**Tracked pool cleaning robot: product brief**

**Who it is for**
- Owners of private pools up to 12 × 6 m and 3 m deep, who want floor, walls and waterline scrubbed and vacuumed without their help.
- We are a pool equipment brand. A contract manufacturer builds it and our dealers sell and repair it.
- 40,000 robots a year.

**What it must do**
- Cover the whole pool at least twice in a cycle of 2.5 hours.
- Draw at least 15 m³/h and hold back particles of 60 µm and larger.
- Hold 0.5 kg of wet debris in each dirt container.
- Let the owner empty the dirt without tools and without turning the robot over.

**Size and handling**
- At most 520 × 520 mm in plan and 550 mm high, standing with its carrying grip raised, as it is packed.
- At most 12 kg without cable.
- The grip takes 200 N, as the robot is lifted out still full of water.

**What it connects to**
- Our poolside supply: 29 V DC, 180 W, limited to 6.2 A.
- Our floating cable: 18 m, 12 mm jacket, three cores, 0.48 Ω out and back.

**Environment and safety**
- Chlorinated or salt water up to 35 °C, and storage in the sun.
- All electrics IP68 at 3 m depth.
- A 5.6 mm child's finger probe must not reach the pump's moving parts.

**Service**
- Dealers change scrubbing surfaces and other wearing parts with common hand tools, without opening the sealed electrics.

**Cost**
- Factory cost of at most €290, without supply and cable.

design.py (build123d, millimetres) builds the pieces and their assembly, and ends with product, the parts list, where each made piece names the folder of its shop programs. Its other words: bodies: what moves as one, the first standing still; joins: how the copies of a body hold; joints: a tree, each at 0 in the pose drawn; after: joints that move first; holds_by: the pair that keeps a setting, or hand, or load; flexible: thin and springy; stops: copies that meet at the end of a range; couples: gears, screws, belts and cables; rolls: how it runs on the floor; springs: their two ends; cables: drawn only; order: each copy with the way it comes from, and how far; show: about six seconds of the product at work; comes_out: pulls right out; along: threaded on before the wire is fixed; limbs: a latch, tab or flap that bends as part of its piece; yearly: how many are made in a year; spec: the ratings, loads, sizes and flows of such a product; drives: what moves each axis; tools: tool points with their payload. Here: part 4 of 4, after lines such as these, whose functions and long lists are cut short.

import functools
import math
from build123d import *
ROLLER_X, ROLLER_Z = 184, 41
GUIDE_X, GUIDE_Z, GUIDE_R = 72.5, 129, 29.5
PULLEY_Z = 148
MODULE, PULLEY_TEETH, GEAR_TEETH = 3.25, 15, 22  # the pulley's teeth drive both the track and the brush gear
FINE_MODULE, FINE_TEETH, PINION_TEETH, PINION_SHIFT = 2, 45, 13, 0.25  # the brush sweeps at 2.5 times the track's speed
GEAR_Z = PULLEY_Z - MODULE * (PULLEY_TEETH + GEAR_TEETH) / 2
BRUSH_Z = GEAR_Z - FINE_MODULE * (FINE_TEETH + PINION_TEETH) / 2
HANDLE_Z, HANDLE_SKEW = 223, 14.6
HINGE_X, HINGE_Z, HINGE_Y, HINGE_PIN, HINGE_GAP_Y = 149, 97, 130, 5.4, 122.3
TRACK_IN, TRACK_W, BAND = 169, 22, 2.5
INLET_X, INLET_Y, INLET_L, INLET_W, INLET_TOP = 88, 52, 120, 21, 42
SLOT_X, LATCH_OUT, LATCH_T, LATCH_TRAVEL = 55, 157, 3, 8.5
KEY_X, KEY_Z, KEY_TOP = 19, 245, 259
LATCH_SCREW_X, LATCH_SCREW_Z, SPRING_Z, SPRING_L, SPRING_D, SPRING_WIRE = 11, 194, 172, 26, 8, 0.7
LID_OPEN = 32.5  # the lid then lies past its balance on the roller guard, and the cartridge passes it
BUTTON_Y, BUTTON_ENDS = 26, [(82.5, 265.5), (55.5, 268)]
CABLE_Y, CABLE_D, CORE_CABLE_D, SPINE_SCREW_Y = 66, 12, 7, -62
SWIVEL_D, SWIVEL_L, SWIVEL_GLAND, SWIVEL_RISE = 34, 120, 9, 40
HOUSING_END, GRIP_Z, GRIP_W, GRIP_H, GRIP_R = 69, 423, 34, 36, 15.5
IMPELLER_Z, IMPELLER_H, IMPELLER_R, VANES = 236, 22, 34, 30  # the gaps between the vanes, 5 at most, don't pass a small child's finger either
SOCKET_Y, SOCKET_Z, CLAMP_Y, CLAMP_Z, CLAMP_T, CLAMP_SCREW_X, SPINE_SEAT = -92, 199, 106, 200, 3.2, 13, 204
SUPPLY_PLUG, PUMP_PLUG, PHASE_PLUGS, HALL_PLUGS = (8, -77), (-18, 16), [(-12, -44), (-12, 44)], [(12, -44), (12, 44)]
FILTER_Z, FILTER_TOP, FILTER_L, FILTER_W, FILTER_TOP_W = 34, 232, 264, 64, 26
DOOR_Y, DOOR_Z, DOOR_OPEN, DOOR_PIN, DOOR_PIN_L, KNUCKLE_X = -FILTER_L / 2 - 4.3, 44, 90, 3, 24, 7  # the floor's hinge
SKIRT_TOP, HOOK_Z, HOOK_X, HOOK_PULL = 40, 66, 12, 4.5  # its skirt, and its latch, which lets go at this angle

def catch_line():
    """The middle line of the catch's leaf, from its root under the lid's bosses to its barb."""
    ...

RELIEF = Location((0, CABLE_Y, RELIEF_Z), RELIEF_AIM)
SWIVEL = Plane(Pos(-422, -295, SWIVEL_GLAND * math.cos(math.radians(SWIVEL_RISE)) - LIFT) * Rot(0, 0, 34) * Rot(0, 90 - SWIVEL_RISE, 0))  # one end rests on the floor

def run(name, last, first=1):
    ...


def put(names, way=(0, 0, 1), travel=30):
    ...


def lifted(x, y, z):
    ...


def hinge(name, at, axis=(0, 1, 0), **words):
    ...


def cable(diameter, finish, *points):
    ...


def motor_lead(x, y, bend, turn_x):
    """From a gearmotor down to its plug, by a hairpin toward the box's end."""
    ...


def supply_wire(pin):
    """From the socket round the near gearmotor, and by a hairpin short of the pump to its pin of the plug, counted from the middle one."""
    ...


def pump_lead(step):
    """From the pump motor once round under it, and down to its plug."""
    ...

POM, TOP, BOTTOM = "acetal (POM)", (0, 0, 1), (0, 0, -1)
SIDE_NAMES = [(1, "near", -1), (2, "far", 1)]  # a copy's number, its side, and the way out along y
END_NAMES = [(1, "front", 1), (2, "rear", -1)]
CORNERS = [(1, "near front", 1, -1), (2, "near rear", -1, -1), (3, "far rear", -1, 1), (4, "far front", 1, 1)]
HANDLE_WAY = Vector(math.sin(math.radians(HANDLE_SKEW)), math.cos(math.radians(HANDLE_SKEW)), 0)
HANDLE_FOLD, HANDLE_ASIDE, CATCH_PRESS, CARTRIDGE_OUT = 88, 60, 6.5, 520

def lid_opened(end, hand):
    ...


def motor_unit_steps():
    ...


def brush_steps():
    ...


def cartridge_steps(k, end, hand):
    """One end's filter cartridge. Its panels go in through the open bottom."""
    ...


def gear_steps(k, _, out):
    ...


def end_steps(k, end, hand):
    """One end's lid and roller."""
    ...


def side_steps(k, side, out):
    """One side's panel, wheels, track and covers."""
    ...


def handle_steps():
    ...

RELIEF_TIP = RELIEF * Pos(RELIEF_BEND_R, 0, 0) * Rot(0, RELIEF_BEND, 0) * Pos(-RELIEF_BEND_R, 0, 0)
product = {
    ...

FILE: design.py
    "joins": [
        *[[f"{one}-{k}", other if other[-1].isdigit() else f"{other}-{k}", how] for count, one, other, how in (
            (2, "Drain valve", "Chassis-1", "snap"), (2, "Blind grommet", "Baffle", "snap"), (4, "Foam block", "Chassis-1", "press"), (2, "Gear cap", "Chassis-1", "snap"),
            (4, "Guide race outer", "Guide wheel", "snap"), (2, "Pulley race outer", "Drive pulley", "snap"),
            (4, "Roller sleeve", "Roller tube", "snap"), (4, "Wheel cap", "Roller tube", "snap"), (4, "Roller disc", "Roller tube", "snap"), (2, "Brush sleeve", "Brush core", "press"),
            (2, "Side plate", "Chassis-1", "snap"), (2, "Float cap", "Float shell", "weld"), (1, "Slinger", "Pump shaft-1", "press"),
            (2, "Door pin", "Filter carrier", "press"), (4, "Filter pleats", "Filter panel", "glue"), (1, "Strain relief", "Spine-1", "snap"), (1, "Desiccant", "Box cover-1", "press")) for k in range(1, count + 1)],
        *[[f"Filter panel-{k}", f"Filter carrier-{(k + 1) // 2}", "snap"] for k in range(1, 5)],
        *[[f"Shaft seal-{k}", f"Seal carrier-{(k + 1) // 2}", "press"] for k in range(1, 7)],
        *[["Spine-1", f"Side panel-{k}", "snap"] for k in (1, 2)],
    ],

    "joints": [
        *[hinge(f"{side} {name}", (0, out * TRACK_IN, z)) for _, side, out in SIDE_NAMES for name, z in (("drive", PULLEY_Z), ("gear", GEAR_Z), ("brush", BRUSH_Z))],
        *[hinge(f"{corner} {name}", (hand * x, out * TRACK_IN, z)) for _, corner, hand, out in CORNERS for name, x, z in (("guide", GUIDE_X, GUIDE_Z), ("roller", ROLLER_X, ROLLER_Z))],
        hinge("impeller", (0, 0, IMPELLER_Z), TOP),
        # The handle folds freely on its two pivots: its floats raise it in the water, and in air it is only balanced upright.
        # With both latches pressed the pivots also slide along their slots, through 29 degrees to the other diagonal; the hinge is written for this seat alone
        hinge("handle", (0, 0, HANDLE_Z), HANDLE_WAY, range=[-HANDLE_FOLD, HANDLE_FOLD], holds_by="load"),
        *[hinge(f"{end} lid", (hand * HINGE_X, 0, HINGE_Z), (0, hand, 0), range=[0, LID_OPEN], holds_by="hand", after={f"{end} catch": CATCH_PRESS}) for _, end, hand in END_NAMES],
        *[{"name": f"{side} latch", "type": "slide", "on": "frame", "moves": f"{side} latch", "at": lifted(0, out * LATCH_OUT, KEY_Z), "axis": list(BOTTOM), "range": [0, LATCH_TRAVEL]} for _, side, out in SIDE_NAMES],
        *[{"name": f"{end} cartridge", "type": "slide", "on": "frame", "moves": f"{end} cartridge", "at": lifted(hand * INLET_X, 0, FILTER_Z), "axis": list(TOP), "range": [0, CARTRIDGE_OUT], "comes_out": True, "holds_by": "hand",
           "after": lid_opened(end, hand)} for _, end, hand in END_NAMES],
        *[hinge(f"{end} door", (hand * INLET_X, hand * DOOR_Y, DOOR_Z), (-hand, 0, 0), on=f"{end} cartridge", range=[0, DOOR_OPEN], holds_by=[f"Filter floor-{k}", f"Filter carrier-{k}"],
                after={**lid_opened(end, hand), f"{end} cartridge": CARTRIDGE_OUT, f"{end} door latch": HOOK_PULL}) for k, end, hand in END_NAMES],
    ],
    "limbs": [{"name": f"{end} catch", "of": f"Lid catch-{k}", "box": [[36, -BUTTON_Y - 5, 240], [catch_line()[1][0] - 1, BUTTON_Y + 5, 272]], "at": lifted(hand * catch_line()[1][0], 0, catch_line()[1][1]), "axis": [0, -hand, 0], "range": [0, CATCH_PRESS]} for k, end, hand in END_NAMES]
    + [{"name": f"{end} door latch", "of": f"Filter floor-{k}", "box": [[-HOOK_X - 1, FILTER_L / 2, SKIRT_TOP + 0.5], [HOOK_X + 1, FILTER_L / 2 + 9, HOOK_Z + 16]], "at": lifted(hand * INLET_X, hand * (FILTER_L / 2 + 1.7), SKIRT_TOP), "axis": [-hand, 0, 0], "range": [0, HOOK_PULL]} for k, end, hand in END_NAMES],
    "stops": [{"joint": f"{end} lid", "at": LID_OPEN, "between": [f"Lid-{k}", f"Roller guard-{k}"]} for k, end, _ in END_NAMES]
    + [{"joint": f"{end} door", "at": DOOR_OPEN, "between": [f"Filter floor-{k}", f"Filter carrier-{k}"]} for k, end, _ in END_NAMES]
    + [{"joint": "handle", "at": hand * HANDLE_FOLD, "between": ["Handle bridge-1", f"Lid-{k}"]} for k, _, hand in END_NAMES],
    "springs": [{"copy": f"Latch spring-{k}", "from": ["frame", lifted(0, out * (LATCH_OUT + LATCH_T / 2), SPRING_Z)], "to": [f"{side} latch", lifted(0, out * (LATCH_OUT + LATCH_T / 2), SPRING_Z + SPRING_L)]} for k, side, out in SIDE_NAMES],
    "couples": [
        *[{"follows": f"{side} gear", "drive": f"{side} drive", "ratio": -PULLEY_TEETH / GEAR_TEETH, "between": [f"Brush gear-{k}", f"Drive pulley-{k}"]} for k, side, _ in SIDE_NAMES],
        *[{"follows": f"{side} brush", "drive": f"{side} gear", "ratio": -FINE_TEETH / PINION_TEETH, "between": [f"Brush core-{k}", f"Brush gear-{k}"]} for k, side, _ in SIDE_NAMES],
        *[{"follows": f"{corner} {name}", "drive": f"{corner.split()[0]} drive", "between": [f"{wheel}-{k}", f"Drive pulley-{(k + 1) // 2}"], "belt": f"Track-{(k + 1) // 2}", "crossed": name == "guide"}
          for k, corner, *_ in CORNERS for name, wheel in (("roller", "Roller tube"), ("guide", "Guide wheel"))],
    ],
    "rolls": {"along": [1, 0, 0], "wheels": [[f"{corner} roller", f"Roller sleeve-{k}"] for k, corner, *_ in CORNERS], "driven_by": "near front roller"},
    "drives": [
        *[{"joint": f"{side} drive", "by": [f"Gearmotor-{k}", f"Drive shaft-{k}"], "rated": 3, "peak": 6, "speed": 360} for k, side, _ in SIDE_NAMES],
        {"joint": "impeller", "by": ["Pump motor-1", "Pump shaft-1"], "rated": 0.27, "peak": 0.6, "speed": 16800},
    ],
    # Beyond its swivel the floating cable runs on for 18 m to the poolside supply, which is left out.
    # Rails: 29 V, 6.2 A (180 W; it latches off beyond) from that supply through swivel, plug and socket to J1, where the cable's 0.48 ohm leaves 26 V at least. F1 (5 A) feeds the pump;
    # F2 (3 A) feeds both bridges and the regulators for 5 V, 0.2 A and 3.3 V, 50 mA. The controller measures the rail, and pulses it down to the motors' 24 V.
    # Near gearmotor: a three-phase bridge through J2, Hall sensors through J4. Far gearmotor: a second bridge through J3, Hall sensors through J5. 1.2 A each; a comparator cuts each pulse at the peak of 2.5 A.
    # Pump motor: MOSFET Q1 with shunt, current amplifier and free-wheeling diode through J6. 4.2 A; a comparator cuts each pulse at the peak of 9.3 A.
    # The peaks are starting and stall currents, which flow at a low duty. The supply gives 6.1 A with all three motors at their rating, and the controller holds the sum there by slowing the pump.
    # The gyroscope and a thermistor are on the board; the third core carries the supply's signal. The supply's switch stops all drives.
    "cables": [
        cable(CABLE_D, "#0d6fd0 plastic", *((SWIVEL.from_local_coords((0, 0, SWIVEL_L + step)), SWIVEL.z_dir) for step in (-13, 5)), ((-241, -180, 178), (0.66, 0.42, 0.62)),
              ((-162, -120, 258), (0.62, 0.55, 0.56)), ((-86, -50, 306), (0.66, 0.68, 0.28)), ((-40, 5, 323), (0.6, 0.8, 0.1)), (RELIEF_TIP.position, -Plane(RELIEF_TIP).z_dir), (RELIEF.position, BOTTOM),
              ((0, CABLE_Y, CLAMP_Z + 36), BOTTOM), ((0, CABLE_Y + 36, CLAMP_Z), (0, 1, 0)), ((0, CLAMP_Y + 6, CLAMP_Z), (0, 1, 0))),
        cable(CORE_CABLE_D, "black rubber", ((0, CLAMP_Y + 5, CLAMP_Z), (0, 1, 0)), ((23, CLAMP_Y + 28, CLAMP_Z), (1, 0, 0)), ((46, CLAMP_Y + 5, CLAMP_Z), (0, -1, 0)), ((46, SOCKET_Y + 36, CLAMP_Z + 3), (0, -1, 0)),
              ((45, SOCKET_Y + 13, 226), TOP), ((22.5, SOCKET_Y + 6.5, 249), (-0.96, -0.28, 0)), ((0, SOCKET_Y, 226), BOTTOM), ((0, SOCKET_Y, SOCKET_Z + 16.2), BOTTOM)),
        *[cable(2.4, colour, *supply_wire(pin)) for colour, pin in (("red plastic", -1), ("black plastic", 0), ("white plastic", 1))],
        *[cable(4, "black rubber", *motor_lead(*plug, 12.5, -18)) for plug in PHASE_PLUGS], *[cable(3, "grey plastic", *motor_lead(*plug, 10, 14)) for plug in HALL_PLUGS],
        *[cable(2.4, colour, *pump_lead(step)) for colour, step in (("red plastic", -2), ("black plastic", 2))],
    ],
    "order": [
        {"put": ["Chassis-1"]}, put(run("Drain valve", 2), BOTTOM), *motor_unit_steps(), *brush_steps(),
        *[step for steps, names in ((cartridge_steps, END_NAMES), (gear_steps, SIDE_NAMES), (end_steps, END_NAMES), (side_steps, SIDE_NAMES)) for name in names for step in steps(*name)], *handle_steps(),
        # Plug, strain relief and swivel come on the cable, and the plug is passed through the spine first; here each has a step of its own
        put(["Plug-1"], TOP, 70), put(["Cable clamp-1"], TOP, 90), put(run("Clamp screw", 2), TOP, 90),
        {"put": ["Spine-1"], "path": [[0, 0, 85], [300, 0, 0]]}, {"put": ["Spine screw-1"], "path": [[0, 0, 100], [300, 0, 0]]}, put(["Strain relief-1"]), put(["Cable swivel-1"]),
    ],
    "show": [
        {"move": {"near drive": 540, "far drive": 540, "impeller": 3600}, "seconds": 2, "steady": True},
        {"move": {"near drive": 0, "far drive": 0, "impeller": 7200, "handle": -HANDLE_ASIDE}, "seconds": 2},
        {"move": {"front catch": CATCH_PRESS}, "seconds": 0.3}, {"move": {"front lid": LID_OPEN}, "seconds": 0.7}, {"move": {"front cartridge": 150}, "seconds": 1},
    ],
    "tools": [{"on": "Filter floor-1", "at": lifted(INLET_X, 0, FILTER_Z), "payload_kg": 0.5}],  # wet debris
    "spec": {"grams": 10500, "volts": 29, "watts": 180, "ip": 68,
             "loads": [{"on": "Handle bridge-1", "newtons": 200, "way": list(TOP), "at": lifted(0, 0, GRIP_Z - GRIP_H / 2)}]},  # lifted out of the pool while it is still full of water
}
